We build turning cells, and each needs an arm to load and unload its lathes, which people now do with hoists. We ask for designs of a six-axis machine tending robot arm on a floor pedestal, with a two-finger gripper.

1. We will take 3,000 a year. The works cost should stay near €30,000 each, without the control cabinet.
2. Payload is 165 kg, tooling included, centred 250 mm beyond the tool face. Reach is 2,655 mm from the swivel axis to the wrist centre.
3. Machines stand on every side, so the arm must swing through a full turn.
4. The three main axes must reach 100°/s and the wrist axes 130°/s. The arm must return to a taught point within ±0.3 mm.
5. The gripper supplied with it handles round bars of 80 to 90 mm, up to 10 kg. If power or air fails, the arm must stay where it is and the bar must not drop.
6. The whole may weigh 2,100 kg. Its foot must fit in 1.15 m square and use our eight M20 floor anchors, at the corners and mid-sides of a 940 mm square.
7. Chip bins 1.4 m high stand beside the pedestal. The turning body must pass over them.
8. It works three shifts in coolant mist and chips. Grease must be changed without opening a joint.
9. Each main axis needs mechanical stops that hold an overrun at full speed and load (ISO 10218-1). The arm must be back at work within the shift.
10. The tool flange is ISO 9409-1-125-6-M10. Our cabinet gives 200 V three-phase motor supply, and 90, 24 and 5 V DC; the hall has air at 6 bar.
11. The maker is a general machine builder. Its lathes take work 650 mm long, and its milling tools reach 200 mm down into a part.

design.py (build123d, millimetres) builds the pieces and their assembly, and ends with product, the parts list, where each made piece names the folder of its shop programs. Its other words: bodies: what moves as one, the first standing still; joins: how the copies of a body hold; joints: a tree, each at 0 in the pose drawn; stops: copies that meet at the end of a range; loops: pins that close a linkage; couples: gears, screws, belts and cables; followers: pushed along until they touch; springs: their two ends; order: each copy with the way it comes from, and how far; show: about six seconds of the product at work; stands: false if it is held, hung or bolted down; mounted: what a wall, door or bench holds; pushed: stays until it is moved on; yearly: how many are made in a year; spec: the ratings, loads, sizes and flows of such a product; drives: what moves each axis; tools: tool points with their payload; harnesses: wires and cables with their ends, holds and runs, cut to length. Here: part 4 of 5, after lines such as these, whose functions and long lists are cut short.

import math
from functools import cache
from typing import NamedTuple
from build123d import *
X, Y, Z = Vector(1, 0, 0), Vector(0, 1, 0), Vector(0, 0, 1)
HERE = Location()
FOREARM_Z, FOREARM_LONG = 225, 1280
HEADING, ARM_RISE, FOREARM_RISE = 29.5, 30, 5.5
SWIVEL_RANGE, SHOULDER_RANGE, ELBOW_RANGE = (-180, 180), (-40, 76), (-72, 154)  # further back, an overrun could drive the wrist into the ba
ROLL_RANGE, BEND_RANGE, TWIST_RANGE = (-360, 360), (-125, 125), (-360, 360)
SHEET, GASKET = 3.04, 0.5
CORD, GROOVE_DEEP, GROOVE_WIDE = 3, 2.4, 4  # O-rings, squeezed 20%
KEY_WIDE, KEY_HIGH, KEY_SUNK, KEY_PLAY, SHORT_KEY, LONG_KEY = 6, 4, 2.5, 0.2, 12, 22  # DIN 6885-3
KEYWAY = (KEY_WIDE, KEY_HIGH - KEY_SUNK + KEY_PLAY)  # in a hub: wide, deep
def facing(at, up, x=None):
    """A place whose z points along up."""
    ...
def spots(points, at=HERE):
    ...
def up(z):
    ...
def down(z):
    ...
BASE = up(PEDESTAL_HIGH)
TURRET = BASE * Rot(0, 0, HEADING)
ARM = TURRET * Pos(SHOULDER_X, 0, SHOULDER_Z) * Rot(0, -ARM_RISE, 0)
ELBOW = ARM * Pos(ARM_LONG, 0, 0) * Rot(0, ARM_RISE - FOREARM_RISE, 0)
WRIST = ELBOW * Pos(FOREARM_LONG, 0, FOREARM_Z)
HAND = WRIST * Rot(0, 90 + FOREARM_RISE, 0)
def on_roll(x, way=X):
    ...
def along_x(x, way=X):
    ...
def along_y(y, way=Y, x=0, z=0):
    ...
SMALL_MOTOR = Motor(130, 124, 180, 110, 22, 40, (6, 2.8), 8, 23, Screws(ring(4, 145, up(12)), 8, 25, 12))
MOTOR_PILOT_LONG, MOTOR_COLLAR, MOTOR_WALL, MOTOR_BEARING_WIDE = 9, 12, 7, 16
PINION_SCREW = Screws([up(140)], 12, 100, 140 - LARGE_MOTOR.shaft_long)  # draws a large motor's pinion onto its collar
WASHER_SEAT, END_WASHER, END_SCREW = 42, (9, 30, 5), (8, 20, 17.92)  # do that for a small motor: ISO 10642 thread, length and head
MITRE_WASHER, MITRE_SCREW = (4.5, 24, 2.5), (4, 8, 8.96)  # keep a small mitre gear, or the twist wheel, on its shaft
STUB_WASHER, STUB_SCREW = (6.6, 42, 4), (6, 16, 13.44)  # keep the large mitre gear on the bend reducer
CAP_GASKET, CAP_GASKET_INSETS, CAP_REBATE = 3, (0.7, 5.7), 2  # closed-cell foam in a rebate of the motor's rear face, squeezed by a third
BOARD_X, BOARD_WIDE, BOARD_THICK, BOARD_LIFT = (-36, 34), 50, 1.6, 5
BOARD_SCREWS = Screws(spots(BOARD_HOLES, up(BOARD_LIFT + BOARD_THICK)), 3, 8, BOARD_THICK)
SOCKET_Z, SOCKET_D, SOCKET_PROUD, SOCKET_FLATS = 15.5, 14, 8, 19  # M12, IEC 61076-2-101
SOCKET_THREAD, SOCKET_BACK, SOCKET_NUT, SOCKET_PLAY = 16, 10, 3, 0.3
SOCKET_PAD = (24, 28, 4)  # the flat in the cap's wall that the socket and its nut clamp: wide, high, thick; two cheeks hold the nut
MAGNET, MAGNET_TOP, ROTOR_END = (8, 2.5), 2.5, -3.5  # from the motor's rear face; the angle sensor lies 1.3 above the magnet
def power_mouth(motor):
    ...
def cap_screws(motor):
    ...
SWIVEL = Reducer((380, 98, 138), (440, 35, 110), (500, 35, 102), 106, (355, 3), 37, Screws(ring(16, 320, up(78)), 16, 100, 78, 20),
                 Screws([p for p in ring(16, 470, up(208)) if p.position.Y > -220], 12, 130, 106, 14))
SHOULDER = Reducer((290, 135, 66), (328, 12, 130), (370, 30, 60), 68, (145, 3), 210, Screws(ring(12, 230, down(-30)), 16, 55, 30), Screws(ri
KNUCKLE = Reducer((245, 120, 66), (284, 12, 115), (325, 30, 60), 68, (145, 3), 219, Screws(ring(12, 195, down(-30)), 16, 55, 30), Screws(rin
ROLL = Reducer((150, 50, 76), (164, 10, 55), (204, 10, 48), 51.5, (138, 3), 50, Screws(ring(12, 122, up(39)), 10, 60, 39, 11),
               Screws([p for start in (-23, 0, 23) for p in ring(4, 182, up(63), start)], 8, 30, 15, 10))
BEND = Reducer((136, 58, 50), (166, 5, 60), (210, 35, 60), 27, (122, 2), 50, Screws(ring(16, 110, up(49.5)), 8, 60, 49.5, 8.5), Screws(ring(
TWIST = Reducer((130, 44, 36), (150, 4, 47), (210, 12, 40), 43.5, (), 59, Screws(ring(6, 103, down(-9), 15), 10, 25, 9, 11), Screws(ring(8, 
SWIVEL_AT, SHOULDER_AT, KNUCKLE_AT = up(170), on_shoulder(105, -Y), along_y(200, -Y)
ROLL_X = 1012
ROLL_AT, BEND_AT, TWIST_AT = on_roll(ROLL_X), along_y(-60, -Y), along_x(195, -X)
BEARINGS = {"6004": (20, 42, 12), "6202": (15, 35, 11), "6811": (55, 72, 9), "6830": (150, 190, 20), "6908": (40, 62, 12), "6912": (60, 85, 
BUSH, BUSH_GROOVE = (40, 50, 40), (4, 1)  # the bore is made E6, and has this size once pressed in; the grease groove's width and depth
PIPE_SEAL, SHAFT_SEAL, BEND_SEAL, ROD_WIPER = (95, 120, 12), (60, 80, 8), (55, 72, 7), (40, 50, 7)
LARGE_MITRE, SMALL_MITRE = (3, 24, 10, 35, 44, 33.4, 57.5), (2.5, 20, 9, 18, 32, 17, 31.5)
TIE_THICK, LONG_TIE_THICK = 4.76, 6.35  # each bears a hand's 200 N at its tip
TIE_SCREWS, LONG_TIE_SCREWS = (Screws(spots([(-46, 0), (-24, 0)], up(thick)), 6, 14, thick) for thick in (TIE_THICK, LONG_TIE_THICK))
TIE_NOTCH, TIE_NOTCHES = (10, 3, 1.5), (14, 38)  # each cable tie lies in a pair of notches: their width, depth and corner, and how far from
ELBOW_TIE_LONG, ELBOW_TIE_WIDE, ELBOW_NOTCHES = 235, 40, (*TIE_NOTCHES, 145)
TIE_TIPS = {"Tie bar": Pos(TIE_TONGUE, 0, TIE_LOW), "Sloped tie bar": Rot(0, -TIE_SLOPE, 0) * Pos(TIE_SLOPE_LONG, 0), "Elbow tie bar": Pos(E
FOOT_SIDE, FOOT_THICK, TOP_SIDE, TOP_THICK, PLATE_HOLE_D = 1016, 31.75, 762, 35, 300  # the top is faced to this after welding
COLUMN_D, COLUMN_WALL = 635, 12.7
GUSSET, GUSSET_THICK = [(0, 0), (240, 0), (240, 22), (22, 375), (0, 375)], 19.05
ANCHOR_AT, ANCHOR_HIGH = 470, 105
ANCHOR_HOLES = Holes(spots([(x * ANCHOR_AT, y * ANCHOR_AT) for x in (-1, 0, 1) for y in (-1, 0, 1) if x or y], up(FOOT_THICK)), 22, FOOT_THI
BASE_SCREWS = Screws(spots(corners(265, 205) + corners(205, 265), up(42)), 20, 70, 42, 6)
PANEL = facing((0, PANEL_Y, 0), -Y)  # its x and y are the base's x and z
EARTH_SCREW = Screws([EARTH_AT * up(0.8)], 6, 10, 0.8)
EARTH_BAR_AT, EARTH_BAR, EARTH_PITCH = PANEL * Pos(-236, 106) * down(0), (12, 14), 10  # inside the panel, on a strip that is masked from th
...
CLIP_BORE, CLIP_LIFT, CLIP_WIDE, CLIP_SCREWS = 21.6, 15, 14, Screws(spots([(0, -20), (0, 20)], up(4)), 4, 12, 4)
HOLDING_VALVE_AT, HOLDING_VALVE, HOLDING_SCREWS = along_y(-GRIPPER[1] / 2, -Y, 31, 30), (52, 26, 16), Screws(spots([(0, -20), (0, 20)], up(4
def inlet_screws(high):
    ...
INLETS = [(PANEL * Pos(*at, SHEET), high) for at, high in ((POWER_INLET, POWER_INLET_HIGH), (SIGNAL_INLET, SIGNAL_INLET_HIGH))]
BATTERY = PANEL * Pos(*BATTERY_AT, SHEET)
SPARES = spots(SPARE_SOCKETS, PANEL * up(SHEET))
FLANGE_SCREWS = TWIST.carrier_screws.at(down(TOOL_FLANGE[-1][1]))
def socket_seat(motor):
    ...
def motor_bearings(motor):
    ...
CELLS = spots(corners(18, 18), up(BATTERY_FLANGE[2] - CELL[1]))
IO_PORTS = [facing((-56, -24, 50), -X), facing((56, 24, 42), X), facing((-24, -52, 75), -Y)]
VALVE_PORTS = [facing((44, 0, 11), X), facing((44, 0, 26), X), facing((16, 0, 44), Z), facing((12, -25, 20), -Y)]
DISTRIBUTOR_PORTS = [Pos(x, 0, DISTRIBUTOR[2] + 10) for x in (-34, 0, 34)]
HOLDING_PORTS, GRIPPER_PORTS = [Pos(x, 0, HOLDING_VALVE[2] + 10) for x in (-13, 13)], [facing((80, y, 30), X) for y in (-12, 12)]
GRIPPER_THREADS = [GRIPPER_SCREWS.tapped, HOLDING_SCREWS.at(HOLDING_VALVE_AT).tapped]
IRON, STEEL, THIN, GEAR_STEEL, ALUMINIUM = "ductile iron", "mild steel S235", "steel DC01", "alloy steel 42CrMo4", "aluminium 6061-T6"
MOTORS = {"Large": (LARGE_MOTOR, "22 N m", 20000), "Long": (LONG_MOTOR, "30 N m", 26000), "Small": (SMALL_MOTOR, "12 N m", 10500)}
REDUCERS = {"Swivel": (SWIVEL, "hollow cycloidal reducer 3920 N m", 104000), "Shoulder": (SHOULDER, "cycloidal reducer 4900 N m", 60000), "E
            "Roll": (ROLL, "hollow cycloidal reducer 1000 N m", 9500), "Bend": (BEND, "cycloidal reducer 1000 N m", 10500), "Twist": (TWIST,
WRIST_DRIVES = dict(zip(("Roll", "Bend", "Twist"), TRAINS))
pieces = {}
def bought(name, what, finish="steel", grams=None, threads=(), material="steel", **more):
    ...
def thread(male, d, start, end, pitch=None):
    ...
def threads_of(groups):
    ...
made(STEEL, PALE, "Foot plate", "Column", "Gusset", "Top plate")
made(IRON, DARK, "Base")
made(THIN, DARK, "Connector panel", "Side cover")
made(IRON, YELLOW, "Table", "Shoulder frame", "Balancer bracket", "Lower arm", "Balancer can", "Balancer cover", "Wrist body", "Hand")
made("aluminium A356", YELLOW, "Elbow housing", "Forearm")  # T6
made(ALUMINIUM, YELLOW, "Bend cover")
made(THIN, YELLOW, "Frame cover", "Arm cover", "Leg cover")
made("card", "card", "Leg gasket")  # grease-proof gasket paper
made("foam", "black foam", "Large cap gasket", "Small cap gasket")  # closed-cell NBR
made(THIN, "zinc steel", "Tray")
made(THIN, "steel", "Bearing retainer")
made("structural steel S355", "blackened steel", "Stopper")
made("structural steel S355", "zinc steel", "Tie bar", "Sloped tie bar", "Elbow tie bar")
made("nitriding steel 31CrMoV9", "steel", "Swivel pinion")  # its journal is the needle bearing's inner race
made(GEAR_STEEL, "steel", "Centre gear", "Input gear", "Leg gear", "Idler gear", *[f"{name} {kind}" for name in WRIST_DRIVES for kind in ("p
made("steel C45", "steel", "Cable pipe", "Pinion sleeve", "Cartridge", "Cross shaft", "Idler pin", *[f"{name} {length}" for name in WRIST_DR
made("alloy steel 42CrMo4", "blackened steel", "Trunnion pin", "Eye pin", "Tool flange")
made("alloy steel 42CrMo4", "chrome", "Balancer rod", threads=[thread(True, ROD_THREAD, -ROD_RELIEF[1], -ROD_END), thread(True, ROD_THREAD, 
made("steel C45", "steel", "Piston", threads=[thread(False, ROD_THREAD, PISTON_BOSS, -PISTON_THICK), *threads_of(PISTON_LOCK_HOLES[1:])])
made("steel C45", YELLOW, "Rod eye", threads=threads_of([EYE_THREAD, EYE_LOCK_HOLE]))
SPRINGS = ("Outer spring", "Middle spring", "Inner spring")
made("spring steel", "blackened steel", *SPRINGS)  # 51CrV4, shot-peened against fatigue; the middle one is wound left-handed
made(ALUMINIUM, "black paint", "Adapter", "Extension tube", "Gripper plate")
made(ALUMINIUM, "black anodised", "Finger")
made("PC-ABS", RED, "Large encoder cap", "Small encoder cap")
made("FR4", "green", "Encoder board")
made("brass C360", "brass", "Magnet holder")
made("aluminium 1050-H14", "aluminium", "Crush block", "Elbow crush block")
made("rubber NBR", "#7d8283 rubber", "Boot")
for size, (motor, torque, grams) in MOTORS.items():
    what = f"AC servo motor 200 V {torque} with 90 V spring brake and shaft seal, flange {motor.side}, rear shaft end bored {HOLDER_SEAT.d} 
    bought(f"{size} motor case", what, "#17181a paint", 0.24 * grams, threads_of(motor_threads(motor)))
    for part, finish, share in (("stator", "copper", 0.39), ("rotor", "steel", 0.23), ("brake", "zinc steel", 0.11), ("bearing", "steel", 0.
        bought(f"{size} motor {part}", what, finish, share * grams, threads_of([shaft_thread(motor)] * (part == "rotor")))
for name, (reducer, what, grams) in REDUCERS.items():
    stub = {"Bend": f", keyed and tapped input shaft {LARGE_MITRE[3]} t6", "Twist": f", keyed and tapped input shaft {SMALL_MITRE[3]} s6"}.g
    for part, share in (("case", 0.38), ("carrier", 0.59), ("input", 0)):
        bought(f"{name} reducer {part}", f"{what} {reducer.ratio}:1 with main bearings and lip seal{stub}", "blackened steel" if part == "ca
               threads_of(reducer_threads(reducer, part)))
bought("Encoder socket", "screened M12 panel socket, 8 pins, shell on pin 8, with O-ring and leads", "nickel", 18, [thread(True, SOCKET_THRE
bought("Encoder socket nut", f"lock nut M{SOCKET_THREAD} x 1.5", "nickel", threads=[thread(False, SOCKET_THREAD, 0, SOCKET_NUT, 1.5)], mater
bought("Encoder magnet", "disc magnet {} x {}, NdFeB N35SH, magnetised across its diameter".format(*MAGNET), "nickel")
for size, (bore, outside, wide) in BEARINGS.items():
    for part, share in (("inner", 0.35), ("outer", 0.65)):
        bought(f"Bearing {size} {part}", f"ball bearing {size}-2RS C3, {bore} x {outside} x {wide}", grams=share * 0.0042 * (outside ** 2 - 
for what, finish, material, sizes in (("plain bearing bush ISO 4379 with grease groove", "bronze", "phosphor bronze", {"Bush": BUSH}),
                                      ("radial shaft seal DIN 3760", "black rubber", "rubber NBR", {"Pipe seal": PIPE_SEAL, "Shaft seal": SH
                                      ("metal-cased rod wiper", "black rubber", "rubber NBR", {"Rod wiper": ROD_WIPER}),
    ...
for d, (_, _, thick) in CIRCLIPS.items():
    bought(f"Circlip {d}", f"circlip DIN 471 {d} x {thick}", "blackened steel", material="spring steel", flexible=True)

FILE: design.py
for name, mitre, grams in (("Large mitre gear", LARGE_MITRE, 260), ("Small mitre gear", SMALL_MITRE, 75)):
    bought(name, f"ground mitre gear, module {mitre[0]}, {mitre[1]} teeth, bore {mitre[3]} H7 with keyway {KEY_WIDE} x {KEYWAY[1]:g}, case hardened", grams=grams)
for long in (SHORT_KEY, LONG_KEY):
    bought(f"Key {long}", f"parallel key DIN 6885-3 A {KEY_WIDE} x {KEY_HIGH} x {long}")
for name, washer, size in (("End", END_WASHER, END_SCREW), ("Mitre", MITRE_WASHER, MITRE_SCREW), ("Stub", STUB_WASHER, STUB_SCREW)):
    bought(f"{name} washer", "countersunk shaft-end washer {} x {} x {}".format(*washer), "blackened steel")
    bought(f"{name} screw", "ISO10642 M{}x{}".format(*size), "blackened steel")
bought("Diamond dowel", "diamond locating pin {} x {}, shank p6, head g6, hardened and ground".format(*DOWEL))
bought("Keeper washer", "large washer {} x {} x {}".format(*KEEPER))
bought("Grease plug", "collar plug M12 x 1.5 with sealing thread coat", "blackened steel", threads=[thread(True, 12, 0, -9, 1.5)])
bought("Taper plug", "taper plug DIN 906 M10 x 1 with sealing thread coat", "blackened steel", threads=[thread(True, 10, -0.5, -8.5, 1)])
bought("Grease nipple", "grease nipple DIN 71412 A M10 x 1", "zinc steel", threads=[thread(True, 10, 2, -6, 1)])
bought("Pipe liner", "press-in cable bushing for a bore of 84", "black plastic", material="PA6")
bought("Cable gland", "cable gland M20 x 1.5", "black plastic", material="PA6", threads=[thread(True, 20, 0, -10, 1.5)])
bought("Conduit clip", "hinged clip for corrugated conduit 16", "black plastic", material="PA6")
bought("Harness clamp", "split cable clamp 32 with a ribbed bore", "black plastic", material="PA6")
for size, (d, _) in HOSE_CLAMPS.items():
    bought(f"{size} hose clamp", f"worm-drive hose clamp DIN 3017 for {d:.0f}", material="stainless steel 304")
bought("Frame plug", f"closing plug {FRAME_PLUG_D}", "black rubber", material="rubber NBR")
bought("Power inlet", "modular rectangular connector 24B, 500 V, with hood: three modules of 2 pins 70 A for 10 to 25 mm2, one of 3 pins 40 A for 10 mm2, a double one of 20 pins 16 A, "
       "and a leading earth contact for 16 mm2 on its metal frame", "#7d8283 paint", 700, material="aluminium A380")
bought("Signal inlet", "screened rectangular connector 16B, 72 pins 10 A and earth contact, with hood", "#7d8283 paint", 480, material="aluminium A380")
bought("Earth bar", f"earth terminal bar, {len(EARTH_WAYS)} ways for 2.5 to 16 mm2", "brass", material="brass C360")
bought("Air inlet", "push-in bulkhead fitting 8", "nickel", threads=[thread(True, AIR_INLET_D, 0, -16, 1.5)], material="brass C360")
bought("Air inlet nut", f"lock nut M{AIR_INLET_D} x 1.5", "nickel", threads=[thread(False, AIR_INLET_D, 0, 6, 1.5)], material="brass C360")
bought("Spare socket", "round panel socket", "nickel", material="brass C360")
bought("Air elbow", "push-in stem elbow 8", "brass", material="brass C360")
bought("Pressure switch", "pressure switch whose contact opens below 5 bar, IP67, with M8 plug, on a push-in stem tee 8", "nickel", 90, material="brass C360")
bought("Battery case", "battery case for 4 D cells, with contacts, brass inserts, lid and 0.5 A resettable fuse", "black plastic", 120, threads_of([BATTERY_SCREWS.tapped, LID_SCREWS.tapped]), "ABS")
bought("Battery lid", pieces["Battery case"]["bought"], "black plastic", 30, material="ABS")
bought("Cell", "alkaline cell LR20 1.5 V", grams=140)
bought("IO box", "field I/O box 24 V 3 W", "#8d949a paint", 700, material="aluminium A380")
bought("Valve", "5/2 solenoid valve 24 V 1 W, monostable, with silencers", "#d9d6bd paint", 160, material="aluminium A380")
bought("Sensor distributor", "sensor distributor, 2 ports M8", "#cfcba6 plastic", 150, material="PA6")
bought("Holding valve", "double pilot-operated check valve, flange mounted", "#55573f paint", 90, material="aluminium A380")
bought("Gripper body", "pneumatic parallel gripper cylinder, 6 bar, 1000 N a jaw, with a closing spring of 400 N a jaw and two jaw sensors", "#55573f paint", 3000, threads_of(GRIPPER_THREADS), ALUMINIUM)
bought("Gripper jaw", pieces["Gripper body"]["bought"], "blackened steel", 300, threads_of([FINGER_SCREWS.tapped]))
pieces.update({"Anchor": {"bought": f"ROD M20x{ANCHOR_HIGH}"}, "Anchor washer": {"bought": "ISO7089 M20"}, "Anchor nut": {"bought": "ISO4032 M20"}, "Dowel": {"bought": "ISO2338 {}x{}".format(*DOWEL)}})
pieces["Root washer"] = {"bought": "ISO7089 M12"}  # 300 HV
pieces["Set screw"] = {"bought": "ISO4026 M{}x{}".format(*SET_SCREW), "finish": "blackened steel"}

# ================================================================ Places, bodies and the order of assembly
places, bodies, joins, joints, couples, drives = {}, {}, [], [], [], []


def way(at, local=Z):
    return (at * Pos(local)).position - at.position


def rounded(vector):
    return [round(v, 6) + 0.0 for v in vector]


def copy(piece, body, at, **joined):
    """Places a copy and names it; press="Table-1" joins it to another."""
    places.setdefault(piece, []).append(at)
    name = f"{piece}-{len(places[piece])}"
    bodies.setdefault(body, []).append(name)
    joins.extend([name, other, kind] for kind, other in joined.items())
    return name


def step(names, source, travel=150):
    return {"put": list(names), "from": rounded(source), "travel": travel}


def put(piece, body, at, source=None, travel=150, **joined):
    return [step([copy(piece, body, at, **joined)], way(at) if source is None else source, travel)]


def screw(group, link, body, about=None):
    """Grade 12.9, set with thread-locking compound. about: the point round which screws lie that come in from the side."""
    name = f"Screw M{group.m}x{group.length}"
    pieces[name] = {"bought": f"ISO4762 M{group.m}x{group.length}", "finish": "blackened steel"}
    names, out, travel = [copy(name, body, link * p) for p in group.places], way(link * group.places[0]), group.length + group.sunk + 5
    if about:
        aside = [(link * p).position - about.position for p in group.places]
        return [{"put": [n], "path": [rounded(out * (travel + 20)), rounded((v - out * v.dot(out)).normalized() * 200)]} for n, v in zip(names, aside)]
    return [step(names, out, travel)]


def bolt(group, link, body):
    """Screws through a sheet, with a lock nut on each."""
    name, behind = f"Lock nut M{group.m}", [link * p * down(-group.grip) for p in group.places]
    pieces[name] = {"bought": f"ISO10511 M{group.m}", "finish": "zinc steel"}
    return screw(group, link, body) + [step([copy(name, body, at) for at in behind], way(behind[0]), 50)]


def stop_ports(link, body, *groups):
    return [s for holes in groups for at in holes.places for s in put("Grease plug" if holes.d == 12 else "Taper plug", body, link * at, travel=30)]


def group(name, steps, source, travel):
    return [{"group": name, "steps": steps}, step(["@" + name], source, travel)]


def o_ring(bore, cord, body, at):
    """It is stretched over its spigot or laid in its groove; "opened" is the nearest word"""
    bought(f"O-ring {bore}", f"ORING {bore}x{cord}", "black rubber", material="rubber NBR")
    return [{"put": [copy(f"O-ring {bore}", body, at)], "in_place": "opened"}]


def spigot_ring(d, body, at):
    return o_ring(math.floor(d - 2 * GROOVE_DEEP), CORD, body, at)


def face_ring(size, body, at):
    return o_ring(*size, body, at * up(GROOVE_DEEP * size[1] / CORD / 2)) if size else []


def bearing(size, at, inner_body, outer_body, source=None, shaft=None, housing=None):
    inner = copy(f"Bearing {size} inner", inner_body, at, **({"press": shaft} if shaft else {}))
    outer = copy(f"Bearing {size} outer", outer_body, at, **({"press": housing} if housing else {}))
    return [step([inner, outer], way(at) if source is None else source, 260)]


def key(body, shaft_at, cut):
    return put(f"Key {cut.size[0]}", body, shaft_at * cut.places[0], travel=6)


def circlip(d, body, at):
    return [{"put": [copy(f"Circlip {d:g}", body, at)], "in_place": "opened"}]


def nipple(body, link, greaseways):
    return put("Grease nipple", body, link * greaseways[0].places[0], travel=15)


def fit_reducer(name, at, case_body, carrier_body, input_body):
    reducer, parts = REDUCERS[name][0], [copy(f"{name} reducer {part}", body, at) for part, body in (("case", case_body), ("carrier", carrier_body))]
    parts.append(copy(f"{name} reducer input", input_body[0], input_body[1] or at))
    return [{"put": parts}, *spigot_ring(reducer.body[0], case_body, at * up(reducer.o_ring)), *face_ring(reducer.face_ring, carrier_body, at)]


motors = {}


def fit_motor(axis, size, at, body, pinion, turned=None, cages=(), swivel=0, screws=None):
    """A motor is given its pinion, encoder and cap on the bench, and is then screwed on."""
    motor, kind, rotor, turned = MOTORS[size][0], "Small" if size == "Small" else "Large", f"{axis} rotor", turned or at
    rear = at * up(motor.long)
    parts = [copy(f"{size} motor case", body, at), copy(f"{size} motor rotor", rotor, turned), copy(f"{size} motor stator", body, at), copy(f"{size} motor brake", body, at * up(motor_bearings(motor)[1]))]
    parts += [copy(f"{size} motor bearing", on, at * up(z)) for z, on in zip(motor_bearings(motor), [*cages, body, body])]
    power = at * facing((motor.side / 2 - 0.2, 0, motor.long - motor.socket / 2 - 8.5), X, -Z) * Rot(0, 0, swivel)
    parts.append(copy(f"{size} motor socket", body, power))
    shaft = turned * down(0)
    steps = [{"put": parts}, *spigot_ring(motor.pilot, body, at * up(-MOTOR_PILOT_LONG / 2)), *put(pinion, rotor, shaft)]
    if motor is SMALL_MOTOR:
        steps += put("End washer", rotor, shaft * up(WASHER_SEAT)) + put("End screw", rotor, shaft * up(WASHER_SEAT + END_WASHER[2]))
    else:
        steps += screw(PINION_SCREW, shaft, rotor)
    holder = copy("Magnet holder", rotor, turned * up(motor.long + ROTOR_END), glue=parts[1])
    steps += [step([holder], way(at), 30), *put("Encoder magnet", rotor, turned * up(motor.long + MAGNET_TOP - MAGNET[1]), travel=30, glue=holder)]
    steps += put(f"{kind} cap gasket", body, rear * up(-CAP_REBATE), travel=30)
    wall = rear * socket_seat(motor)
    board, socket, nut = copy("Encoder board", body, rear * up(BOARD_LIFT)), copy("Encoder socket", body, wall), copy("Encoder socket nut", body, wall * down(-SOCKET_PAD[2]))
    cap = [*put(f"{kind} encoder cap", body, rear), step([nut], -way(at), 40), step([socket], way(wall), 30)]
    steps += [step([board], way(at), 40), *screw(BOARD_SCREWS, rear, body), *group(f"{axis} cap", cap, way(at), 60), *screw(cap_screws(motor), rear, body)]
    motors[axis] = {"by": parts[:2], "power": (f"M{motor.socket} 6", parts[-1], power * power_mouth(motor)), "encoder": (socket, wall * up(SOCKET_PROUD)),
                    "board": board, "leads": (socket, wall * down(-SOCKET_BACK) * Rot(0, 0, 90)), "rear": rear}
    return group(f"{axis} motor", steps, way(at), 320) + screw(screws or motor.screws, at, body)


def contact(a, b):
    """A point toward which two gears mesh: between parallel axes, or on the cones of mitre gears."""
    return a.position + (way(a) + way(b)) * 20 if (a.position - b.position).length < 1e-6 else (a.position + b.position) / 2


def sense(a, b, point):
    return math.copysign(1, way(a).cross(point - a.position).dot(way(b).cross(point - b.position)))


def meshed(at, teeth, mate, mate_teeth):
    """The place at, turned so that its gear's gaps take the teeth of its mate."""
    point = contact(at, mate)
    own, other = (math.degrees(math.atan2((point - p.position).dot(way(p, Y)), (point - p.position).dot(way(p, X)))) for p in (at, mate))
    return at * Rot(0, 0, own + (180 - sense(at, mate, point) * other * mate_teeth) / teeth)


def hinge(name, on, moves, at, travel=None, now=0):
    joints.append({"name": name, "type": "hinge", "on": on, "moves": moves, "at": rounded(at.position), "axis": rounded(way(at)), **({"range": [end - now for end in travel]} if travel else {})})


def geared(name, on, at, drive, ratio, between, **more):
    """A shaft on a hinge of its own, which follows another joint."""
    hinge(name, on, name, at)
    couples.append({"follows": name, "drive": drive, "ratio": ratio, "between": between, **more})


# The gears as they stand in mesh, from each reducer back to its motor
centre_gear = TURRET * up(CENTRE_GEAR_Z)
swivel_rotor = meshed(TURRET * SWIVEL_MOTOR_AT, SWIVEL_PINION.teeth, centre_gear, CENTRE_GEAR.teeth)
twist_mitre = HAND * along_x(2 * LEG_STEP)
lower_cross = meshed(HAND * along_y(0, Y, 2 * LEG_STEP), SMALL_MITRE[1], twist_mitre, SMALL_MITRE[1])
idler = meshed(HAND * along_y(0, Y, LEG_STEP), LEG_GEAR.teeth, lower_cross, LEG_GEAR.teeth)
upper_cross = meshed(HAND * along_y(0), LEG_GEAR.teeth, idler, LEG_GEAR.teeth)
bend_mitre = WRIST * along_y(0, -Y)
shaft_mitres = {"Bend": meshed(WRIST * along_x(0, -X), LARGE_MITRE[1], bend_mitre, LARGE_MITRE[1]), "Twist": meshed(WRIST * along_x(0, -X), SMALL_MITRE[1], upper_cross, SMALL_MITRE[1])}
shafts = {name: shaft_mitres.get(name, shaft_mitres["Bend"]) * down(FOREARM_LONG - train.x) for name, train in WRIST_DRIVES.items()}
wrist_rotors = {name: meshed(ELBOW * train.motor_at, WRIST_PINION_TEETH, shafts[name], train.teeth) for name, train in WRIST_DRIVES.items()}


def build_pedestal():
    """Fillet welds, MAG. The anchors are bonded 250 deep in the floor, and only what stands above it is drawn"""
    steps = [{"put": [copy("Foot plate", "base", HERE)]}, *put("Column", "base", up(FOOT_THICK), weld="Foot plate-1")]
    for k in range(4):
        at = Rot(0, 0, 45 + 90 * k) * along_y(GUSSET_THICK / 2, -Y, COLUMN_D / 2, FOOT_THICK)
        steps += put("Gusset", "base", at, way(at, X), 400, weld="Foot plate-1")
        joins.append([f"Gusset-{k + 1}", "Column-1", "weld"])
    steps += put("Top plate", "base", BASE, weld="Column-1")
    for piece, z in (("Anchor", ANCHOR_HIGH - FOOT_THICK), ("Anchor washer", 0), ("Anchor nut", 3)):
        steps.append(step([copy(piece, "base", at * up(z)) for at in ANCHOR_HOLES.places], Z))
    return steps


def build_base():
    pin = BASE * STOPPER_PIN_AT
    steps = put("Base", "base", BASE) + put("Tie bar", "base", BASE * BASE_TIE, travel=40) + screw(TIE_SCREWS, BASE * BASE_TIE, "base")
    steps = group("base", steps, Z, 100) + screw(BASE_SCREWS, BASE, "base") + screw(EARTH_SCREW, BASE, "base") + screw(FLOOR_EARTH_SCREW, BASE, "base") + stop_ports(BASE, "base", BASE_OUTLET)
    steps += put("Stopper", "stopper", BASE * STOPPER_AT * up(STOPPER_PLAY) * Rot(0, 0, STOPPER_LEAN), Z)
    steps += put("Eye pin", "base", pin) + screw(PIN_SCREWS, pin, "base") + nipple("base", pin, EYE_GREASEWAYS)
    pipe = put("Cable pipe", "base", BASE * SWIVEL_AT) + spigot_ring(PIPE_SEAL[0], "base", BASE * SWIVEL_AT * up(PIPE_O_RING_Z))
    pipe += put("Pipe liner", "base", BASE * SWIVEL_AT * down(PIPE[0][1]), press="Cable pipe-1")
    steps += group("cable pipe", pipe, Z, 150) + screw(PIPE_SCREWS, BASE * SWIVEL_AT, "base")
    reducer = fit_reducer("Swivel", TURRET * SWIVEL_AT, "turret", "base", ("centre gear", None))
    places["Swivel reducer carrier"] = [BASE * SWIVEL_AT]
    steps += group("swivel reducer", reducer, Z, 250) + screw(SWIVEL.carrier_screws, BASE * SWIVEL_AT, "base")
    gear = put("Centre gear", "centre gear", centre_gear) + bearing("6830", TURRET * up(TABLE_BEARING_Z), "centre gear", "turret", shaft="Centre gear-1")  # the table slides over its outer ring
    return steps + group("centre gear", gear, Z, 150) + screw(CENTRE_GEAR_SCREWS, centre_gear, "centre gear")


def close_base():
    out, panel = way(BASE * PANEL), [{"put": [copy("Connector panel", "base", BASE)]}]
    panel += put("Earth bar", "base", BASE * EARTH_BAR_AT) + bolt(EARTH_BAR_SCREWS, BASE * EARTH_BAR_AT, "base")
    for piece, (at, high) in zip(("Power inlet", "Signal inlet"), INLETS):
        panel += put(piece, "base", BASE * at) + bolt(inlet_screws(high), BASE * at, "base")
    for at in spots(AIR_INLETS, BASE * PANEL):
        panel += put("Air inlet", "base", at * up(SHEET)) + put("Air inlet nut", "base", at * down(0))
    for at in SPARES:
        panel += put("Spare socket", "base", BASE * at) + bolt(SPARE_SCREWS, BASE * at, "base")
    air = BASE * PANEL * Pos(*AIR_INLETS[0], SHEET + 26)
    panel += put("Pressure switch", "base", air, press="Air inlet-1") + put("Air elbow", "base", air * up(AIR_TEE_LONG), press="Pressure switch-1")
    panel += put("Battery case", "base", BASE * BATTERY) + screw(BATTERY_SCREWS, BASE * BATTERY, "base") + [step([copy("Cell", "base", BASE * BATTERY * at) for at in CELLS], out)]
    panel += put("Battery lid", "base", BASE * BATTERY) + screw(LID_SCREWS, BASE * BATTERY, "base")
    steps = group("panel", panel, out, 150) + screw(PANEL_SCREWS, BASE, "base")
    for face in SIDE_FACES:
        steps += put("Side cover", "base", BASE * face) + screw(SIDE_SCREWS, BASE * face, "base")
    return steps

def build_turret():
    table = put("Table", "turret", TURRET) + put("Pipe seal", "turret", TURRET * up(PIPE_SEAL_Z), -Z, press="Table-1")
    table += stop_ports(TURRET, "turret", TABLE_INLET, TABLE_VENT)
    table += put("Pinion needle bearing", "turret", TURRET * Pos(0, SWIVEL_MOTOR_Y, PINION_BEARING_Z), -Z, press="Table-1")
    table += [step([copy("Keeper washer", "turret", TURRET * at) for at in KEEPERS], -Z)] + screw(KEEPER_SCREWS, TURRET, "turret")
    steps = group("table", table, Z, 200) + screw(SWIVEL.case_screws, TURRET * SWIVEL_AT, "turret")
    steps += put("Pipe liner", "base", BASE * SWIVEL_AT * up(PIPE[-1][1]), press="Cable pipe-1") + put("Boot", "turret", TURRET, press="Table-1")
    for size, (_, at) in HOSE_CLAMPS.items():
        steps += put(f"{size} hose clamp", "turret", TURRET * at, travel=260, clamp="Boot-1")
    for first, second in (FRAME_DOWELS, BRACKET_DOWELS):
        in_line = facing(second.position, Z, (first.position - second.position).normalized())
        steps += [step([copy(piece, "turret", TURRET * at * up(-DOWEL[1] / 2), press="Table-1")], Z) for piece, at in (("Dowel", first), ("Diamond dowel", in_line))]
    steps += put("Shoulder frame", "turret", TURRET) + screw(FRAME_SCREWS, TURRET, "turret") + put("Balancer bracket", "turret", TURRET) + screw(BRACKET_SCREWS, TURRET, "turret")
    for at in (DECK_TIE, BRANCH_TIE, PAD_TIE):
        steps += put("Tie bar", "turret", TURRET * at, travel=40) + screw(TIE_SCREWS, TURRET * at, "turret")
    steps += put("Sloped tie bar", "turret", TURRET * SLOPED_TIE, travel=40) + screw(LONG_TIE_SCREWS, TURRET * SLOPED_TIE, "turret") + stop_ports(TURRET, "turret", FRAME_PORT)
    steps += put("Frame plug", "turret", TURRET * along_y(-104, -Y, *FRAME_PLUG_AT) * up(-8), press="Shoulder frame-1")
    for at in CRUSH_SEATS:
        steps += put("Crush block", "turret", TURRET * at, travel=20) + screw(CRUSH_SCREW, TURRET * at, "turret")
    for at in HARNESS_CLAMPS:
        steps += put("Harness clamp", "turret", TURRET * at, travel=40) + screw(CLAMP_SCREWS, TURRET * at, "turret")
    steps += fit_motor("swivel", "Large", TURRET * SWIVEL_MOTOR_AT, "turret", "Swivel pinion", swivel_rotor)
    reducer = fit_reducer("Shoulder", TURRET * SHOULDER_AT, "turret", "lower arm", ("shoulder rotor", TURRET * SHOULDER_AT * Rot(0, 0, -90)))
    return steps + group("shoulder reducer", reducer, way(TURRET, Y), 500) + screw(SHOULDER.case_screws, TURRET * SHOULDER_AT, "turret")


def build_arm():
    left, carrier = way(ARM, Y), ARM * along_y(SHOULDER_AT.position.Y, -Y)
    places["Shoulder reducer carrier"] = [carrier]
    steps = put("Lower arm", "lower arm", ARM, left, 500) + screw(SHOULDER.carrier_screws, carrier, "lower arm")
    steps += fit_motor("shoulder", "Long", TURRET * SHOULDER_MOTOR_AT, "turret", "Input gear", swivel=-90)
    for at in ARM_TIES:
        steps += put("Tie bar", "lower arm", ARM * at) + screw(TIE_SCREWS, ARM * at, "lower arm")
    return steps


def build_balancer():
    """The piston is tightened on the bare rod to 300 N m. It then stands on two pins under a press, which pushes the cover down on the springs until the rod comes through,
    and the eye is tightened likewise, free of their force. Both threads are set with locking compound."""
    back, eye, piston = -way(BALANCER), BALANCER * up(EYE_Z), BALANCER * up(PISTON_Z)
    steps = put("Piston", "balancer rod", piston) + put("Balancer rod", "balancer rod", piston * up(PISTON_BOSS), travel=50) + put("Set screw", "balancer rod", piston * PISTON_LOCK)
    for name in SPRINGS[::-1]:
        steps += put(name, "balancer", piston, travel=550)
    cover = put("Balancer cover", "balancer", BALANCER)
    cover += put("Bush", "balancer", BALANCER * up(CAN_COVER[0][1]), back, press="Balancer cover-1") + put("Bush", "balancer", BALANCER * up(WIPER_Z - BUSH[2]), press="Balancer cover-1")
    cover += put("Rod wiper", "balancer", BALANCER * up(WIPER_Z), press="Balancer cover-1") + nipple("balancer", BALANCER, ROD_GREASEWAYS)
    bushed = put("Rod eye", "balancer rod", eye) + put("Bush", "balancer rod", eye * along_x(-BUSH[2] / 2), press="Rod eye-1")
    steps += group("balancer cover", cover, -back, 320) + group("rod eye", bushed, -back, 60) + put("Set screw", "balancer rod", eye * EYE_LOCK, travel=20)
    steps += put("Balancer can", "balancer", BALANCER, back, 450) + screw(CAN_SCREWS, BALANCER, "balancer")
    for at in CAN_SEATS:
        steps += put("Bush", "balancer", BALANCER * at * up(-BUSH[2]), press="Balancer can-1")
    steps = group("balancer", steps, -way(BALANCER, Y) if way(BALANCER, Y).Z < 0 else way(BALANCER, Y), 600)
    for at in TRUNNIONS:
        steps += put("Trunnion pin", "turret", TURRET * at) + screw(PIN_SCREWS, TURRET * at, "turret") + nipple("turret", TURRET * at, TRUNNION_GREASEWAYS)
    steps += put("Eye pin", "lower arm", ARM * EYE_PIN_AT) + screw(PIN_SCREWS, ARM * EYE_PIN_AT, "lower arm") + nipple("lower arm", ARM * EYE_PIN_AT, EYE_GREASEWAYS)
    return steps + put("Frame cover", "turret", TURRET, -way(TURRET, Y)) + screw(FRAME_COVER_SCREWS, TURRET, "turret")


def build_elbow():
    left, carrier = way(ARM, Y), ARM * ARM_ENDS[1] * KNUCKLE_AT
    reducer = fit_reducer("Elbow", ELBOW * KNUCKLE_AT, "forearm", "lower arm", ("elbow rotor", ELBOW * KNUCKLE_AT * Rot(0, 0, -90)))
    places["Elbow reducer carrier"] = [carrier]
    steps = put("Elbow housing", "forearm", ELBOW) + group("elbow reducer", reducer, left, 200) + screw(KNUCKLE.case_screws, ELBOW * KNUCKLE_AT, "forearm")
    steps += stop_ports(ELBOW, "forearm", GEAR_CASE_PORTS, DRUM_PORT, SPARE_OUTLET)
    for at in ELBOW_STOPS:
        steps += put("Elbow crush block", "forearm", ELBOW * at, travel=20) + screw(ELBOW_CRUSH_SCREW, ELBOW * at, "forearm")
    steps = group("elbow", steps, -left, 200) + screw(KNUCKLE.carrier_screws, carrier, "lower arm") + stop_ports(ARM, "lower arm", ARM_PORTS)
    for end in ARM_ENDS:
        steps += put("Arm cover", "lower arm", ARM * end * along_y(ARM_BACK)) + screw(ARM_COVER_SCREWS, ARM * end * along_y(ARM_BACK), "lower arm")
    steps += put("Elbow tie bar", "forearm", ELBOW * ELBOW_TIE_AT, left, 500) + screw(LONG_TIE_SCREWS, ELBOW * ELBOW_TIE_AT, "forearm")
    return steps + put("Cable gland", "forearm", ELBOW * OUTLET_AT) + fit_motor("elbow", "Long", ELBOW * ELBOW_MOTOR_AT, "forearm", "Input gear", screws=ELBOW_MOTOR_SCREWS)


def cap_shaft(body, end):
    return put("Mitre washer", body, end) + put("Mitre screw", body, end * up(MITRE_WASHER[2]))


def shim(name, body, at):
    """It lies behind the mitre gear that stands at this place."""
    return put(f"{name} shim", body, at * up((SMALL_MITRE if name == "Small" else LARGE_MITRE)[6]), -way(at))


def fit_mitre(body, at, shaft):
    """A small mitre gear is pressed over its key up to a shoulder, and is kept there by a washer and a screw."""
    end = at * down(SMALL_MITRE[5])
    return put("Small mitre gear", body, at, way(end), press=shaft) + cap_shaft(body, end)


def build_cross_shaft(body, turned, at):
    """A cartridge is given its shaft, bearings and both gears under the bench press, and then slides into the hand."""
    left, shaft_at = way(at), turned * up(LEG_FLOOR)
    shaft = copy("Cross shaft", body, shaft_at)
    steps = [{"put": [shaft]}, *bearing("6004", at * up(CARTRIDGE[0][1]), body, "hand", -left, shaft), *put("Cartridge", "hand", at), *bearing("6004", at * up(CARTRIDGE[7][1]), body, "hand", left, shaft)]
    steps += key(body, shaft_at, CROSS_KEYS[1]) + put("Leg gear", body, shaft_at * up(CARTRIDGE[5][1]), press=shaft)
    steps += shim("Small", body, turned) + key(body, shaft_at, CROSS_KEYS[0]) + fit_mitre(body, turned, shaft) + spigot_ring(BEND_SEAL[0], "hand", at * up(CARTRIDGE_RING_Z))
    return group(body, steps, left, 150) + screw(CARTRIDGE_SCREWS, at, "hand")


def weld_shaft(name):
    body = f"{name.lower()} shaft"
    return put(f"{name} shaft tail", body, shafts[name]) + put(f"{name} shaft", body, shafts[name], travel=30, weld=f"{name} shaft tail-1")


def build_shafts():
    """The bend and twist shafts in the pinion sleeve, whose bearings lie between the large mitre gear and a circlip."""
    ahead, sleeve, bend, twist = way(WRIST, X), WRIST * along_x(SLEEVE_X), shafts["Bend"], shafts["Twist"]
    steps = put("Pinion sleeve", "wrist", sleeve)
    for z, source in ((SLEEVE[0][1], -ahead), (SLEEVE[8][1], ahead)):
        steps += bearing("6908", sleeve * up(z), "bend shaft", "wrist", source, "Bend shaft-1", "Pinion sleeve-1")
    steps += group("bend shaft", weld_shaft("Bend"), -ahead, 250) + circlip(BEND_TRAIN.d, "bend shaft", sleeve * down(SLEEVE[0][1]))
    steps += shim("Large", "bend shaft", shaft_mitres["Bend"]) + key("bend shaft", bend, BEND_SHAFT.keys[0]) + put("Large mitre gear", "bend shaft", shaft_mitres["Bend"], ahead, press="Bend shaft-1")
    for k, source, length in ((1, -ahead, "shaft tail"), (0, -ahead, "shaft tail"), (2, ahead, "shaft"), (3, ahead, "shaft")):
        steps += put("Small needle bearing", "bend shaft", bend * up(SMALL_NEEDLES_Z[k]), source, 200, press=f"Bend {length}-1")
    steps += group("twist shaft", weld_shaft("Twist"), ahead, 1100) + put("Thrust washer", "twist shaft share", bend * up(BEND_TRAIN.long + 0.05))
    return steps + key("twist shaft", twist, TWIST_SHAFT.keys[0]) + fit_mitre("twist shaft", shaft_mitres["Twist"], "Twist shaft-1")


def build_wrist():
    left, tool = way(WRIST, Y), way(HAND, X)
    steps = put("Wrist body", "wrist", WRIST) + bearing("6811", WRIST * along_y(HEAD_BEARING_Y), "hand", "wrist", left, housing="Wrist body-1")
    steps += put("Bend seal", "wrist", WRIST * along_y(HEAD_HALF - BEND_SEAL[2]), press="Wrist body-1") + stop_ports(WRIST, "wrist", WRIST_PORTS, ROLL_OUTLET)
    steps += group("wrist shafts", build_shafts(), -way(WRIST, X), 250) + screw(SLEEVE_SCREWS, WRIST * along_x(SLEEVE_X), "wrist")
    steps += group("hand", put("Hand", "hand", HAND) + stop_ports(HAND, "hand", LEG_PORTS, CONE_PORTS), tool, 250)
    reducer = fit_reducer("Bend", HAND * BEND_AT, "hand", "wrist", ("bend input", WRIST * BEND_AT)) + shim("Large", "bend input", bend_mitre)
    reducer += key("bend input", WRIST * BEND_AT, INPUT_KEYS["bend"]) + put("Large mitre gear", "bend input", bend_mitre, left, press="Bend reducer input-1")
    hub = bend_mitre * down(LARGE_MITRE[5])
    reducer += put("Stub washer", "bend input", hub) + put("Stub screw", "bend input", hub * up(STUB_WASHER[2]))
    places["Bend reducer carrier"] = [WRIST * BEND_AT]
    steps += group("bend reducer", reducer, -left, 150) + screw(BEND.carrier_screws, WRIST * BEND_AT, "wrist") + screw(BEND.case_screws, HAND * BEND_AT, "hand")
    cover = HAND * BEND_AT * up(BEND.flange[2])
    steps += face_ring(BEND_COVER_RING, "hand", cover * down(0)) + put("Bend cover", "hand", cover) + screw(BEND_COVER_SCREWS, cover, "hand") + stop_ports(cover, "hand", BEND_OUTLET)
    steps += build_cross_shaft("upper cross shaft", upper_cross, HAND * CARTRIDGES[0]) + build_cross_shaft("lower cross shaft", lower_cross, HAND * CARTRIDGES[1])
    wheel = put("Idler gear", "idler", idler * up(LEG_FLOOR + CARTRIDGE[5][1])) + bearing("6202", HAND * IDLER_AT * up(IDLER_PIN[4][1]), "hand", "idler", left, housing="Idler gear-1")
    steps += put("Idler pin", "hand", HAND * IDLER_AT, press="Hand-1") + group("idler", wheel, left, 60) + circlip(BEARINGS["6202"][0], "hand", HAND * IDLER_AT * up(IDLER_CLIP_Z))
    steps += put("Leg gasket", "hand", HAND * LEG_AT) + put("Leg cover", "hand", HAND * LEG_AT) + screw(LEG_SCREWS, HAND * LEG_AT, "hand")
    reducer = fit_reducer("Twist", HAND * TWIST_AT, "hand", "flange", ("twist input", None)) + stop_ports(HAND * TWIST_AT, "hand", TWIST_OUTLET)
    reducer += shim("Small", "twist input", twist_mitre) + key("twist input", HAND * TWIST_AT, INPUT_KEYS["twist"]) + fit_mitre("twist input", twist_mitre, "Twist reducer input-1")
    places["Twist reducer carrier"] = [TOOL * down(TOOL_FLANGE[-1][1])]
    steps += group("twist reducer", reducer, tool, 100) + screw(TWIST.case_screws, HAND * TWIST_AT, "hand")
    return steps + put("Tool flange", "flange", TOOL) + screw(FLANGE_SCREWS, TOOL, "flange")


def build_forearm():
    """The wheels slide onto their splines by hand, so nothing is pressed against the wrist's gears and bearings."""
    ahead, roll, root = way(ELBOW, X), shafts["Roll"], ELBOW * on_roll(ROOT_BEARING_X)
    steps = put("Forearm", "forearm", ELBOW) + stop_ports(ELBOW, "forearm", FOREARM_INLET)
    for x, source in zip(SHAFT_SEALS_X, (-ahead, ahead)):
        steps += put("Shaft seal", "forearm", ELBOW * on_roll(x), source, press="Forearm-1")
    shaft = weld_shaft("Roll") + put("Large needle bearing", "roll shaft", roll * up(LARGE_NEEDLES_Z), -ahead, press="Roll shaft tail-1")
    shaft += circlip(ROLL_TRAIN.d, "roll shaft", root * up(BEARINGS["6912"][2])) + bearing("6912", root, "roll shaft", "forearm", -ahead, "Roll shaft tail-1", "Forearm-1")
    steps += group("roll shaft", shaft, -ahead, 850) + put("Bearing retainer", "forearm", ELBOW * RETAINER_AT) + screw(RETAINER_SCREWS, ELBOW * RETAINER_AT, "forearm")
    steps += group("roll reducer", fit_reducer("Roll", ELBOW * ROLL_AT, "wrist", "forearm", ("roll shaft", roll * up(ROLL_X - ROLL_TRAIN.x))), ahead, 100)
    steps += screw(ROLL.carrier_screws, ELBOW * ROLL_AT, "forearm") + group("wrist", build_wrist(), ahead, 950) + screw(WRIST_SCREWS, WRIST, "wrist", WRIST)
    for name, train in WRIST_DRIVES.items():
        body, behind = f"{name.lower()} shaft", shafts[name] * down(0)
        if train.bore:
            steps += put(f"{name} wheel", body, shafts[name], -ahead) + circlip(train.clip, body, behind)
        else:
            wheel = put(f"{name} wheel", body, shafts[name]) + put("Rear thrust washer", "twist shaft share", shafts[name] * up(WHEEL_WIDE + 0.05))
            steps += group("twist wheel", wheel, -ahead, 100) + cap_shaft(body, behind)
    steps = group("forearm", steps + face_ring(FOREARM_RING, "forearm", ELBOW * on_roll(CASE_FRONT, -X)), ahead, 150)
    for at in FOREARM_SCREWS.at(ELBOW).places:
        aside = at.position - root.position
        steps += put("Root washer", "forearm", at * up(-ROOT_WASHER[2]), max((way(ELBOW, side) for side in (Y, -Y, Z, -Z)), key=aside.dot))
    steps += screw(FOREARM_SCREWS, ELBOW, "forearm", WRIST)
    for name, cages in (("Twist", ["twist rotor roll share", "twist rotor bend share"]), ("Bend", ["bend rotor roll share"]), ("Roll", [])):
        steps += fit_motor(name.lower(), "Small", ELBOW * WRIST_DRIVES[name].motor_at, "forearm", f"{name} pinion", wrist_rotors[name], cages)
    tray = ELBOW * TRAY_AT
    units = put("Tray", "forearm", tray)
    for piece, at, screws in (("IO box", IO_BOX_AT, IO_SCREWS), ("Valve", VALVE_AT, VALVE_SCREWS), ("Tie bar", TRAY_TIE, TRAY_TIE_SCREWS)):
        units += put(piece, "forearm", tray * at) + bolt(screws, tray * at, "forearm")
    return steps + group("tray", units, way(tray), 100) + screw(TRAY_SCREWS, tray, "forearm")


JAWS = {name: TOOL * Rot(0, 0, angle) * Pos(JAW_X, 0, GRIPPER_Z + GRIPPER[2] + JAW[2]) for name, angle in (("front jaw", 0), ("rear jaw", 180))}


def build_gripper():
    """The extension's fillet welds are TIG."""
    gripper = TOOL * up(GRIPPER_Z)
    extension = put("Adapter", "flange", TOOL) + put("Extension tube", "flange", TOOL, weld="Adapter-1") + put("Gripper plate", "flange", TOOL * up(EXTENSION_Z[1]), weld="Extension tube-1")
    steps = put("Dowel", "flange", TOOL * TOOL_DOWEL * up(-DOWEL[1] / 2), press="Tool flange-1") + group("extension", extension, way(TOOL), 60) + screw(TOOL_SCREWS, TOOL, "flange", TOOL)
    steps += [step([copy("Gripper body", "flange", gripper), *[copy("Gripper jaw", name, at) for name, at in JAWS.items()]], way(TOOL))] + screw(GRIPPER_SCREWS, gripper, "flange", gripper)
    for name, at in JAWS.items():
        steps += put("Finger", name, at) + screw(FINGER_SCREWS, at, name)
    steps += put("Holding valve", "flange", gripper * HOLDING_VALVE_AT) + screw(HOLDING_SCREWS, gripper * HOLDING_VALVE_AT, "flange")
    steps += put("Conduit clip", "flange", TOOL * CLIP_AT) + screw(CLIP_SCREWS, TOOL * CLIP_AT, "flange")
    return steps + put("Sensor distributor", "flange", TOOL * DISTRIBUTOR_AT) + screw(DISTRIBUTOR_SCREWS, TOOL * DISTRIBUTOR_AT, "flange")


order = build_pedestal() + build_base() + build_turret() + build_arm() + build_balancer() + build_elbow() + build_forearm() + build_gripper() + close_base()

# ================================================================ Joints and drives
hinge("swivel", "base", "turret", TURRET * SWIVEL_AT, SWIVEL_RANGE, HEADING - 90)
hinge("shoulder", "turret", "lower arm", ARM * along_y(60), SHOULDER_RANGE, 90 - ARM_RISE)
hinge("elbow", "lower arm", "forearm", ELBOW * along_y(150, -Y), ELBOW_RANGE, 90 + FOREARM_RISE - ARM_RISE)
hinge("roll", "forearm", "wrist", ELBOW * ROLL_AT, ROLL_RANGE)
hinge("bend", "wrist", "hand", WRIST * along_y(0), BEND_RANGE, 90 + FOREARM_RISE)
hinge("twist", "hand", "flange", TOOL, TWIST_RANGE)
hinge("stopper", "base", "stopper", BASE * STOPPER_AT, (-STOPPER_LEAN, STOPPER_LEAN), STOPPER_LEAN)
hinge("balancer swing", "turret", "balancer", BALANCER * along_x(0), (-3, 52))
joints.append({"name": "balancer stroke", "type": "slide", "on": "balancer", "moves": "balancer rod", "at": rounded(BALANCER.position), "axis": rounded(way(BALANCER)), "range": [-158, 73]})
for name, at in JAWS.items():
    joints.append({"name": name, "type": "slide", "on": "flange", "moves": name, "at": rounded(at.position), "axis": rounded(-way(at, X)), "range": [0, JAW_STROKE]})

geared("centre gear", "turret", centre_gear, "swivel", -SWIVEL.ratio, ["Swivel reducer input-1", "Swivel reducer carrier-1"], unit=True)
geared("swivel rotor", "turret", swivel_rotor, "centre gear", -CENTRE_GEAR.teeth / SWIVEL_PINION.teeth, ["Swivel pinion-1", "Centre gear-1"])
geared("shoulder rotor", "turret", TURRET * SHOULDER_MOTOR_AT * down(0), "shoulder", SHOULDER.ratio, ["Shoulder reducer input-1", "Shoulder reducer carrier-1"], unit=True)
geared("elbow rotor", "forearm", ELBOW * ELBOW_MOTOR_AT, "elbow", -KNUCKLE.ratio, ["Elbow reducer input-1", "Elbow reducer carrier-1"], unit=True)
geared("roll shaft", "wrist", shafts["Roll"], "roll", -ROLL.ratio, ["Roll reducer input-1", "Roll reducer carrier-1"], unit=True)
geared("bend input", "hand", bend_mitre, "bend", BEND.ratio, ["Bend reducer input-1", "Bend reducer carrier-1"], unit=True)
geared("bend shaft", "wrist", shafts["Bend"], "bend", BEND.ratio - 1, ["Large mitre gear-1", "Large mitre gear-2"])
geared("twist input", "hand", twist_mitre, "twist", TWIST.ratio, ["Twist reducer input-1", "Twist reducer carrier-1"], unit=True)
geared("lower cross shaft", "hand", lower_cross, "twist input", -1, ["Small mitre gear-3", "Small mitre gear-4"])
geared("idler", "hand", idler, "lower cross shaft", -1, ["Idler gear-1", "Leg gear-2"])
geared("upper cross shaft", "hand", upper_cross, "idler", -1, ["Leg gear-1", "Idler gear-1"])
# The wrist is a differential: bending turns the twist shaft too, and rolling turns the bend and twist motors.
geared("twist shaft share", "wrist", shafts["Twist"], "bend", 1, ["Small mitre gear-1", "Small mitre gear-2"])
geared("twist shaft", "twist shaft share", shafts["Twist"], "upper cross shaft", 1, ["Small mitre gear-1", "Small mitre gear-2"])
geared("roll rotor", "forearm", wrist_rotors["Roll"], "roll", (1 - ROLL.ratio) * ROLL_TRAIN.teeth / WRIST_PINION_TEETH, ["Roll pinion-1", "Roll wheel-1"])
for name, shares in (("Bend", [("roll share", "roll")]), ("Twist", [("roll share", "roll"), ("bend share", "twist shaft share")])):
    on, rotor = "forearm", f"{name.lower()} rotor"
    for body, drive in [*[(f"{rotor} {share}", drive) for share, drive in shares], (rotor, f"{name.lower()} shaft")]:
        geared(body, on, wrist_rotors[name], drive, WRIST_DRIVES[name].teeth / WRIST_PINION_TEETH, [f"{name} pinion-1", f"{name} wheel-1"])
        on = body

# Rated: the motor's torque x ratio x 0.8, or the reducer's rating if that is less; peak: the amplifier's limit when speeding up, within the reducer's.
# The balancer pulls with 11 to 23 kN and takes up to 5.9 kN m off the shoulder. With 165 kg of gripper and work, centred 250 beyond the flange,
# the shoulder then holds 4830 N m in its worst pose, and the elbow 4140.
for axis, rated, peak, speed, also in (("swivel", 3450, 9000, 110, None), ("shoulder", 4900, 12000, 110, None), ("elbow", 4900, 9200, 110, None),
                                       ("roll", 1000, 2450, 150, None), ("bend", 1000, 2450, 150, "roll"), ("twist", 600, 1400, 220, "bend")):
    drives.append({"joint": axis, "by": motors[axis]["by"], "rated": rated, "peak": peak, "speed": speed, "brake": True, **({"with": also} if also else {})})
drives += [{"joint": name, "by": ["Gripper body-1", f"Gripper jaw-{k + 1}"], "rated": 1000, "peak": 1000, "speed": 80} for k, name in enumerate(JAWS)]

# ================================================================ Wiring
# The cabinet holds the servo amplifiers, the brake outputs and the stop circuit, which cuts the amplifiers; its cables end at the two inlets and the pressure switch.
# Rails: 200 V three-phase from one amplifier an axis: the motor leads. The motors are wound for 4000 rpm, at 0.82 N m/A. Rated (and peak) torque takes
#        27 A (70) at the swivel, 36 A (87) at the shoulder, 35 A (64) at the elbow and 11 A (26) at each wrist motor; peaks last under a second.
#        90 V DC from the brake outputs, 0.4 A a brake: two cores of each motor lead. Without it the springs hold the axis.
#        5 V from the axis card, 0.1 A an encoder, and 6 V from the four cells through their fuse, which keeps the turn counts: the encoder cables, with their RS-485 pairs.
#        24 V from the I/O card, 0.5 A: the I/O cable to the box on the forearm, which switches the valve and reads the two jaw sensors.
#        Air at 6 bar: the hose from the base to the valve, and two hoses from there to the gripper. Without current the valve keeps the jaws shut.
#        If the air fails or a hose tears, the holding valve on the gripper locks the pressure in, and the gripper's spring backs it.
#        The pressure switch on the air inlet has its own lead to the cabinet, outside the arm, and opens the stop circuit below 5 bar.
# Earth comes in by the power inlet's leading contact. The earth bar on the panel leads it to each motor, the base and the signal inlet's shell, one wire a way.
# Each signal cable's screen has a pin of the signal inlet, and is earthed in the cabinet. At a motor it meets the socket's shell and, by a screw of the board, the frame.
# The motor leads are fine-stranded single cores in fluoropolymer. In the swivel's pipe and boot they and the signal cables lie loose, and are clamped with the turret
# in mid-range: they twist by 335 degrees a metre each way, and bear 350 or more. From the boot to the plugs they are sheathed in closed, oil-proof polyurethane sleeve,
# which is sealed at each fork.
# The second air inlet and the two round sockets are spares, with nothing behind them.
AXES = ("swivel", "shoulder", "elbow", "roll", "bend", "twist")
MOTOR_LEADS = dict(zip(AXES, ((10, 27), (16, 36), (16, 35), (2.5, 11), (2.5, 11), (2.5, 11))))  # mm2, amps
PHASES = (("U", 1, "black"), ("V", 2, "brown"), ("W", 6, "grey"))
# The power inlet's modules: pins (the earth contact counts with the first), amps, the largest wire, and their place along the inlet
POWER_MODULES = {"heavy": (7, 70, 25, 22), "medium": (3, 40, 10, -7), "light": (20, 16, 4, -29)}
PHASE_PINS = dict(zip(AXES, (("medium", 1), ("heavy", 1), ("heavy", 4), ("light", 1), ("light", 4), ("light", 7))))  # module, first pin
BRAKE_PIN, RETURN_PIN = 10, 16  # the first of each, in the light module; two returns of 0.75 fill one contact for 1.5
# net, pin of the M12 socket, colour, amps
ENCODER_CORES = (("0V", 1, "white", 0.1), ("5V", 2, "brown", 0.1), ("A", 3, "green", 0.03), ("B", 4, "yellow", 0.03), ("BAT+", 5, "grey", 0.01), ("BAT-", 6, "pink", 0.01), ("SCREEN", 8, "black", 0))
BOARD_NETS = ("GND", "+5V", "A", "B", "BAT", "GND", "SCREEN")
IO_CORES = (("SCREEN", 1, "grey", 0), ("24V", 2, "red", 0.5), ("0V IO", 3, "black", 0.5), ("CAN H", 4, "white", 0.05), ("CAN L", 5, "blue", 0.05))
ANGLED = {"roll": (1, -1, 0), "bend": (1, 0, -1), "twist": (1, 0, -0.8)}  # the ways of the angled encoder plugs
DRESS = [(874, -40, 358), (917, -100, 284), (926, -112, 180), (905, -50, 116), (930, 60, 120), (1060, 100, 130), (1123, 70, 0), (1127, 70, -148)]
DRESS_LONG = 1930
BASE_BUNDLE, ARM_BUNDLE, MOTOR_BUNDLE, TOOL_BUNDLE = 32, 26, 16, 22
TIE_STEP = TIE_NOTCHES[1] - TIE_NOTCHES[0]


def point(link, *xyz):
    return rounded((link * Pos(*xyz)).position)


def plug(by, on, at, exit_way=None, **more):
    return {"on": on, "by": by, "at": rounded(at.position), "out": rounded(way(at)), "row": rounded(exit_way.cross(way(at)) if exit_way else way(at, X)), **({"exit": rounded(exit_way)} if exit_way else {}), **more}


def tie(bar, bundle, notch=TIE_NOTCHES[1]):
    piece, number = bar.rsplit("-", 1)
    place = places[piece][int(number) - 1] * TIE_TIPS[piece] * Pos(-notch, 0, (TIE_THICK if piece == "Tie bar" else LONG_TIE_THICK) + bundle / 2 + 0.5)
    return {"tie": bar, "at": rounded(place.position), "along": rounded(way(place, X))}


def two_ties(name, bar, bundle):
    """Each end of a moving loop is tied twice."""
    return {f"{name} {end}": tie(bar, bundle, notch) for end, notch in zip(("tip", "root"), TIE_NOTCHES)}


def hold(link, at, along, **more):
    return {"at": point(link, *at), "along": rounded(way(link, Vector(along).normalized())), **more}


def covered(*via, cover="sleeve"):
    return {"via": list(via), "cover": cover}


def net(axis, name):
    return name if name in ("BAT+", "BAT-", "BK-", "SCREEN") else f"J{AXES.index(axis) + 1} {name}"


def motor_lead(axis):
    (mm2, amps), (module, first), k, kind = MOTOR_LEADS[axis], PHASE_PINS[axis], AXES.index(axis), "mm2 PTFE flex 600 V"
    return [*[[net(axis, name), f"{module}.{n}", f"{axis} motor.{pin}", f"{mm2} {kind} {colour}", amps] for n, (name, pin, colour) in enumerate(PHASES, first)],
            *[[net(axis, name), f"light.{n}", f"{axis} motor.{pin}", f"0.75 {kind} {colour}", 0.4]
              for name, n, pin, colour in (("BK+", BRAKE_PIN + k, 4, "red"), ("BK-", RETURN_PIN + k // 2, 5, "white"))],
            ["PE", f"earths.{k + 2}", f"{axis} motor.3", f"{mm2} {kind} green-yellow"]]


def signal_pin(cable, core):
    """Each cable has a row of the signal inlet's pins; both count from 0."""
    return len(ENCODER_CORES) * cable + core + 1


io_ports, valve_ports = ([ELBOW * TRAY_AT * at * port for port in ports] for at, ports in ((IO_BOX_AT, IO_PORTS), (VALVE_AT, VALVE_PORTS)))
sensor_ports, gripper_ports, air_ports = ([TOOL * at * port for port in ports]
                                          for at, ports in ((DISTRIBUTOR_AT, DISTRIBUTOR_PORTS), (up(GRIPPER_Z), GRIPPER_PORTS), (up(GRIPPER_Z) * HOLDING_VALVE_AT, HOLDING_PORTS)))
earth = BASE * EARTH_SCREW.tapped.places[0]
power_inlet, signal_inlet = (BASE * at * down(-INLET_BACK) for at, _ in INLETS)
arm_harness = {
    "name": "Arm", "after": "@panel",  # it is plugged into the panel just before that is screwed on
    "ends": {**{name: plug(f"heavy-duty {pins}", "Connector panel-1", power_inlet * Pos(0, -y), drawn="Power inlet-1", amps=amps, mm2=mm2, fitted_in_place=True)
                for name, (pins, amps, mm2, y) in POWER_MODULES.items()},
             "signal": plug("heavy-duty 72", "Connector panel-1", signal_inlet, drawn="Signal inlet-1", amps=10, mm2=2.5, fitted_in_place=True),
             "air": plug("fitting", "Air inlet-1", BASE * PANEL * Pos(*AIR_INLETS[0]) * down(-16)),
             "cells": plug("solder", "Battery case-1", BASE * BATTERY * Pos(24, 24) * down(-BATTERY_CASE[2]), pitch=8),
             "plus": hold(BASE, (-15, -345, 108), -X, by="splice"), "minus": hold(BASE, (-55, -345, 108), -X, by="splice"),
             "earth": {"on": "Screw M6x10-1", "by": "ring M6", "at": rounded(earth.position), "out": [1, 0, 0], "row": rounded(way(earth))},
             "earths": plug("ferrule", "Earth bar-1", BASE * EARTH_BAR_AT * up(EARTH_BAR[1]) * Rot(0, 0, 90), pitch=EARTH_PITCH),
             **{f"{axis} motor": plug(*motors[axis]["power"], keyed="by the length of its lead and its axis number") for axis in AXES},
             **{f"{axis} encoder": plug("M12 8", *motors[axis]["encoder"], axis in ANGLED and way(ELBOW, Vector(ANGLED[axis]).normalized()),
                                        keyed="by the length of its lead and its axis number") for axis in AXES},
             "io": plug("M12 5", "IO box-1", io_ports[0], fitted_in_place=True), "valve": plug("fitting", "Valve-1", valve_ports[3])},
    "holds": {**two_ties("base", "Tie bar-1", BASE_BUNDLE), "deck": tie("Tie bar-2", ARM_BUNDLE), "branch": tie("Tie bar-3", ARM_BUNDLE), "pad": tie("Tie bar-4", MOTOR_BUNDLE),
              "cuff": {"by": "Boot-1", **hold(TURRET, (0, CUFF_Y, CUFF_Z), Z)},
              **{f"clamp {k}": {"by": f"Harness clamp-{k}", **hold(TURRET * at, (0, 0, CLAMP_LIFT), X)} for k, at in enumerate(HARNESS_CLAMPS, 1)},
              **two_ties("slope", "Sloped tie bar-1", ARM_BUNDLE), **two_ties("hub", "Tie bar-5", ARM_BUNDLE), "arm": tie("Tie bar-6", ARM_BUNDLE), **two_ties("head", "Tie bar-7", ARM_BUNDLE),
              **two_ties("elbow", "Elbow tie bar-1", ARM_BUNDLE), "elbow inner": tie("Elbow tie bar-1", ARM_BUNDLE, ELBOW_NOTCHES[2]),
              "inlet fork": hold(BASE, (-160, -335, 100), (1, 0.7, -0.1)), "first fork": hold(TURRET, (-100, CUFF_Y, 512), (1, -0.3, -2)), "second fork": hold(TURRET, (-10, -84, 425), X),
              "swivel fork": hold(TURRET, (-128, -150, 490), (0, -0.4, 1)), "shoulder fork": hold(TURRET, (134, -250, 510), (0, -1, 0.4)),
              "elbow fork": hold(ELBOW, (95, -55, -105), (-1, -0.2, -0.7)), "wrist fork": hold(ELBOW, (148, -168, 116), (0.3, -0.1, 1)),
              "gland": {"by": "Cable gland-1", **hold(ELBOW * OUTLET_AT, (0, 0, 14), Z)}, "tray fork": hold(ELBOW, (410, -60, 375), (1, 0.3, 0.6))},
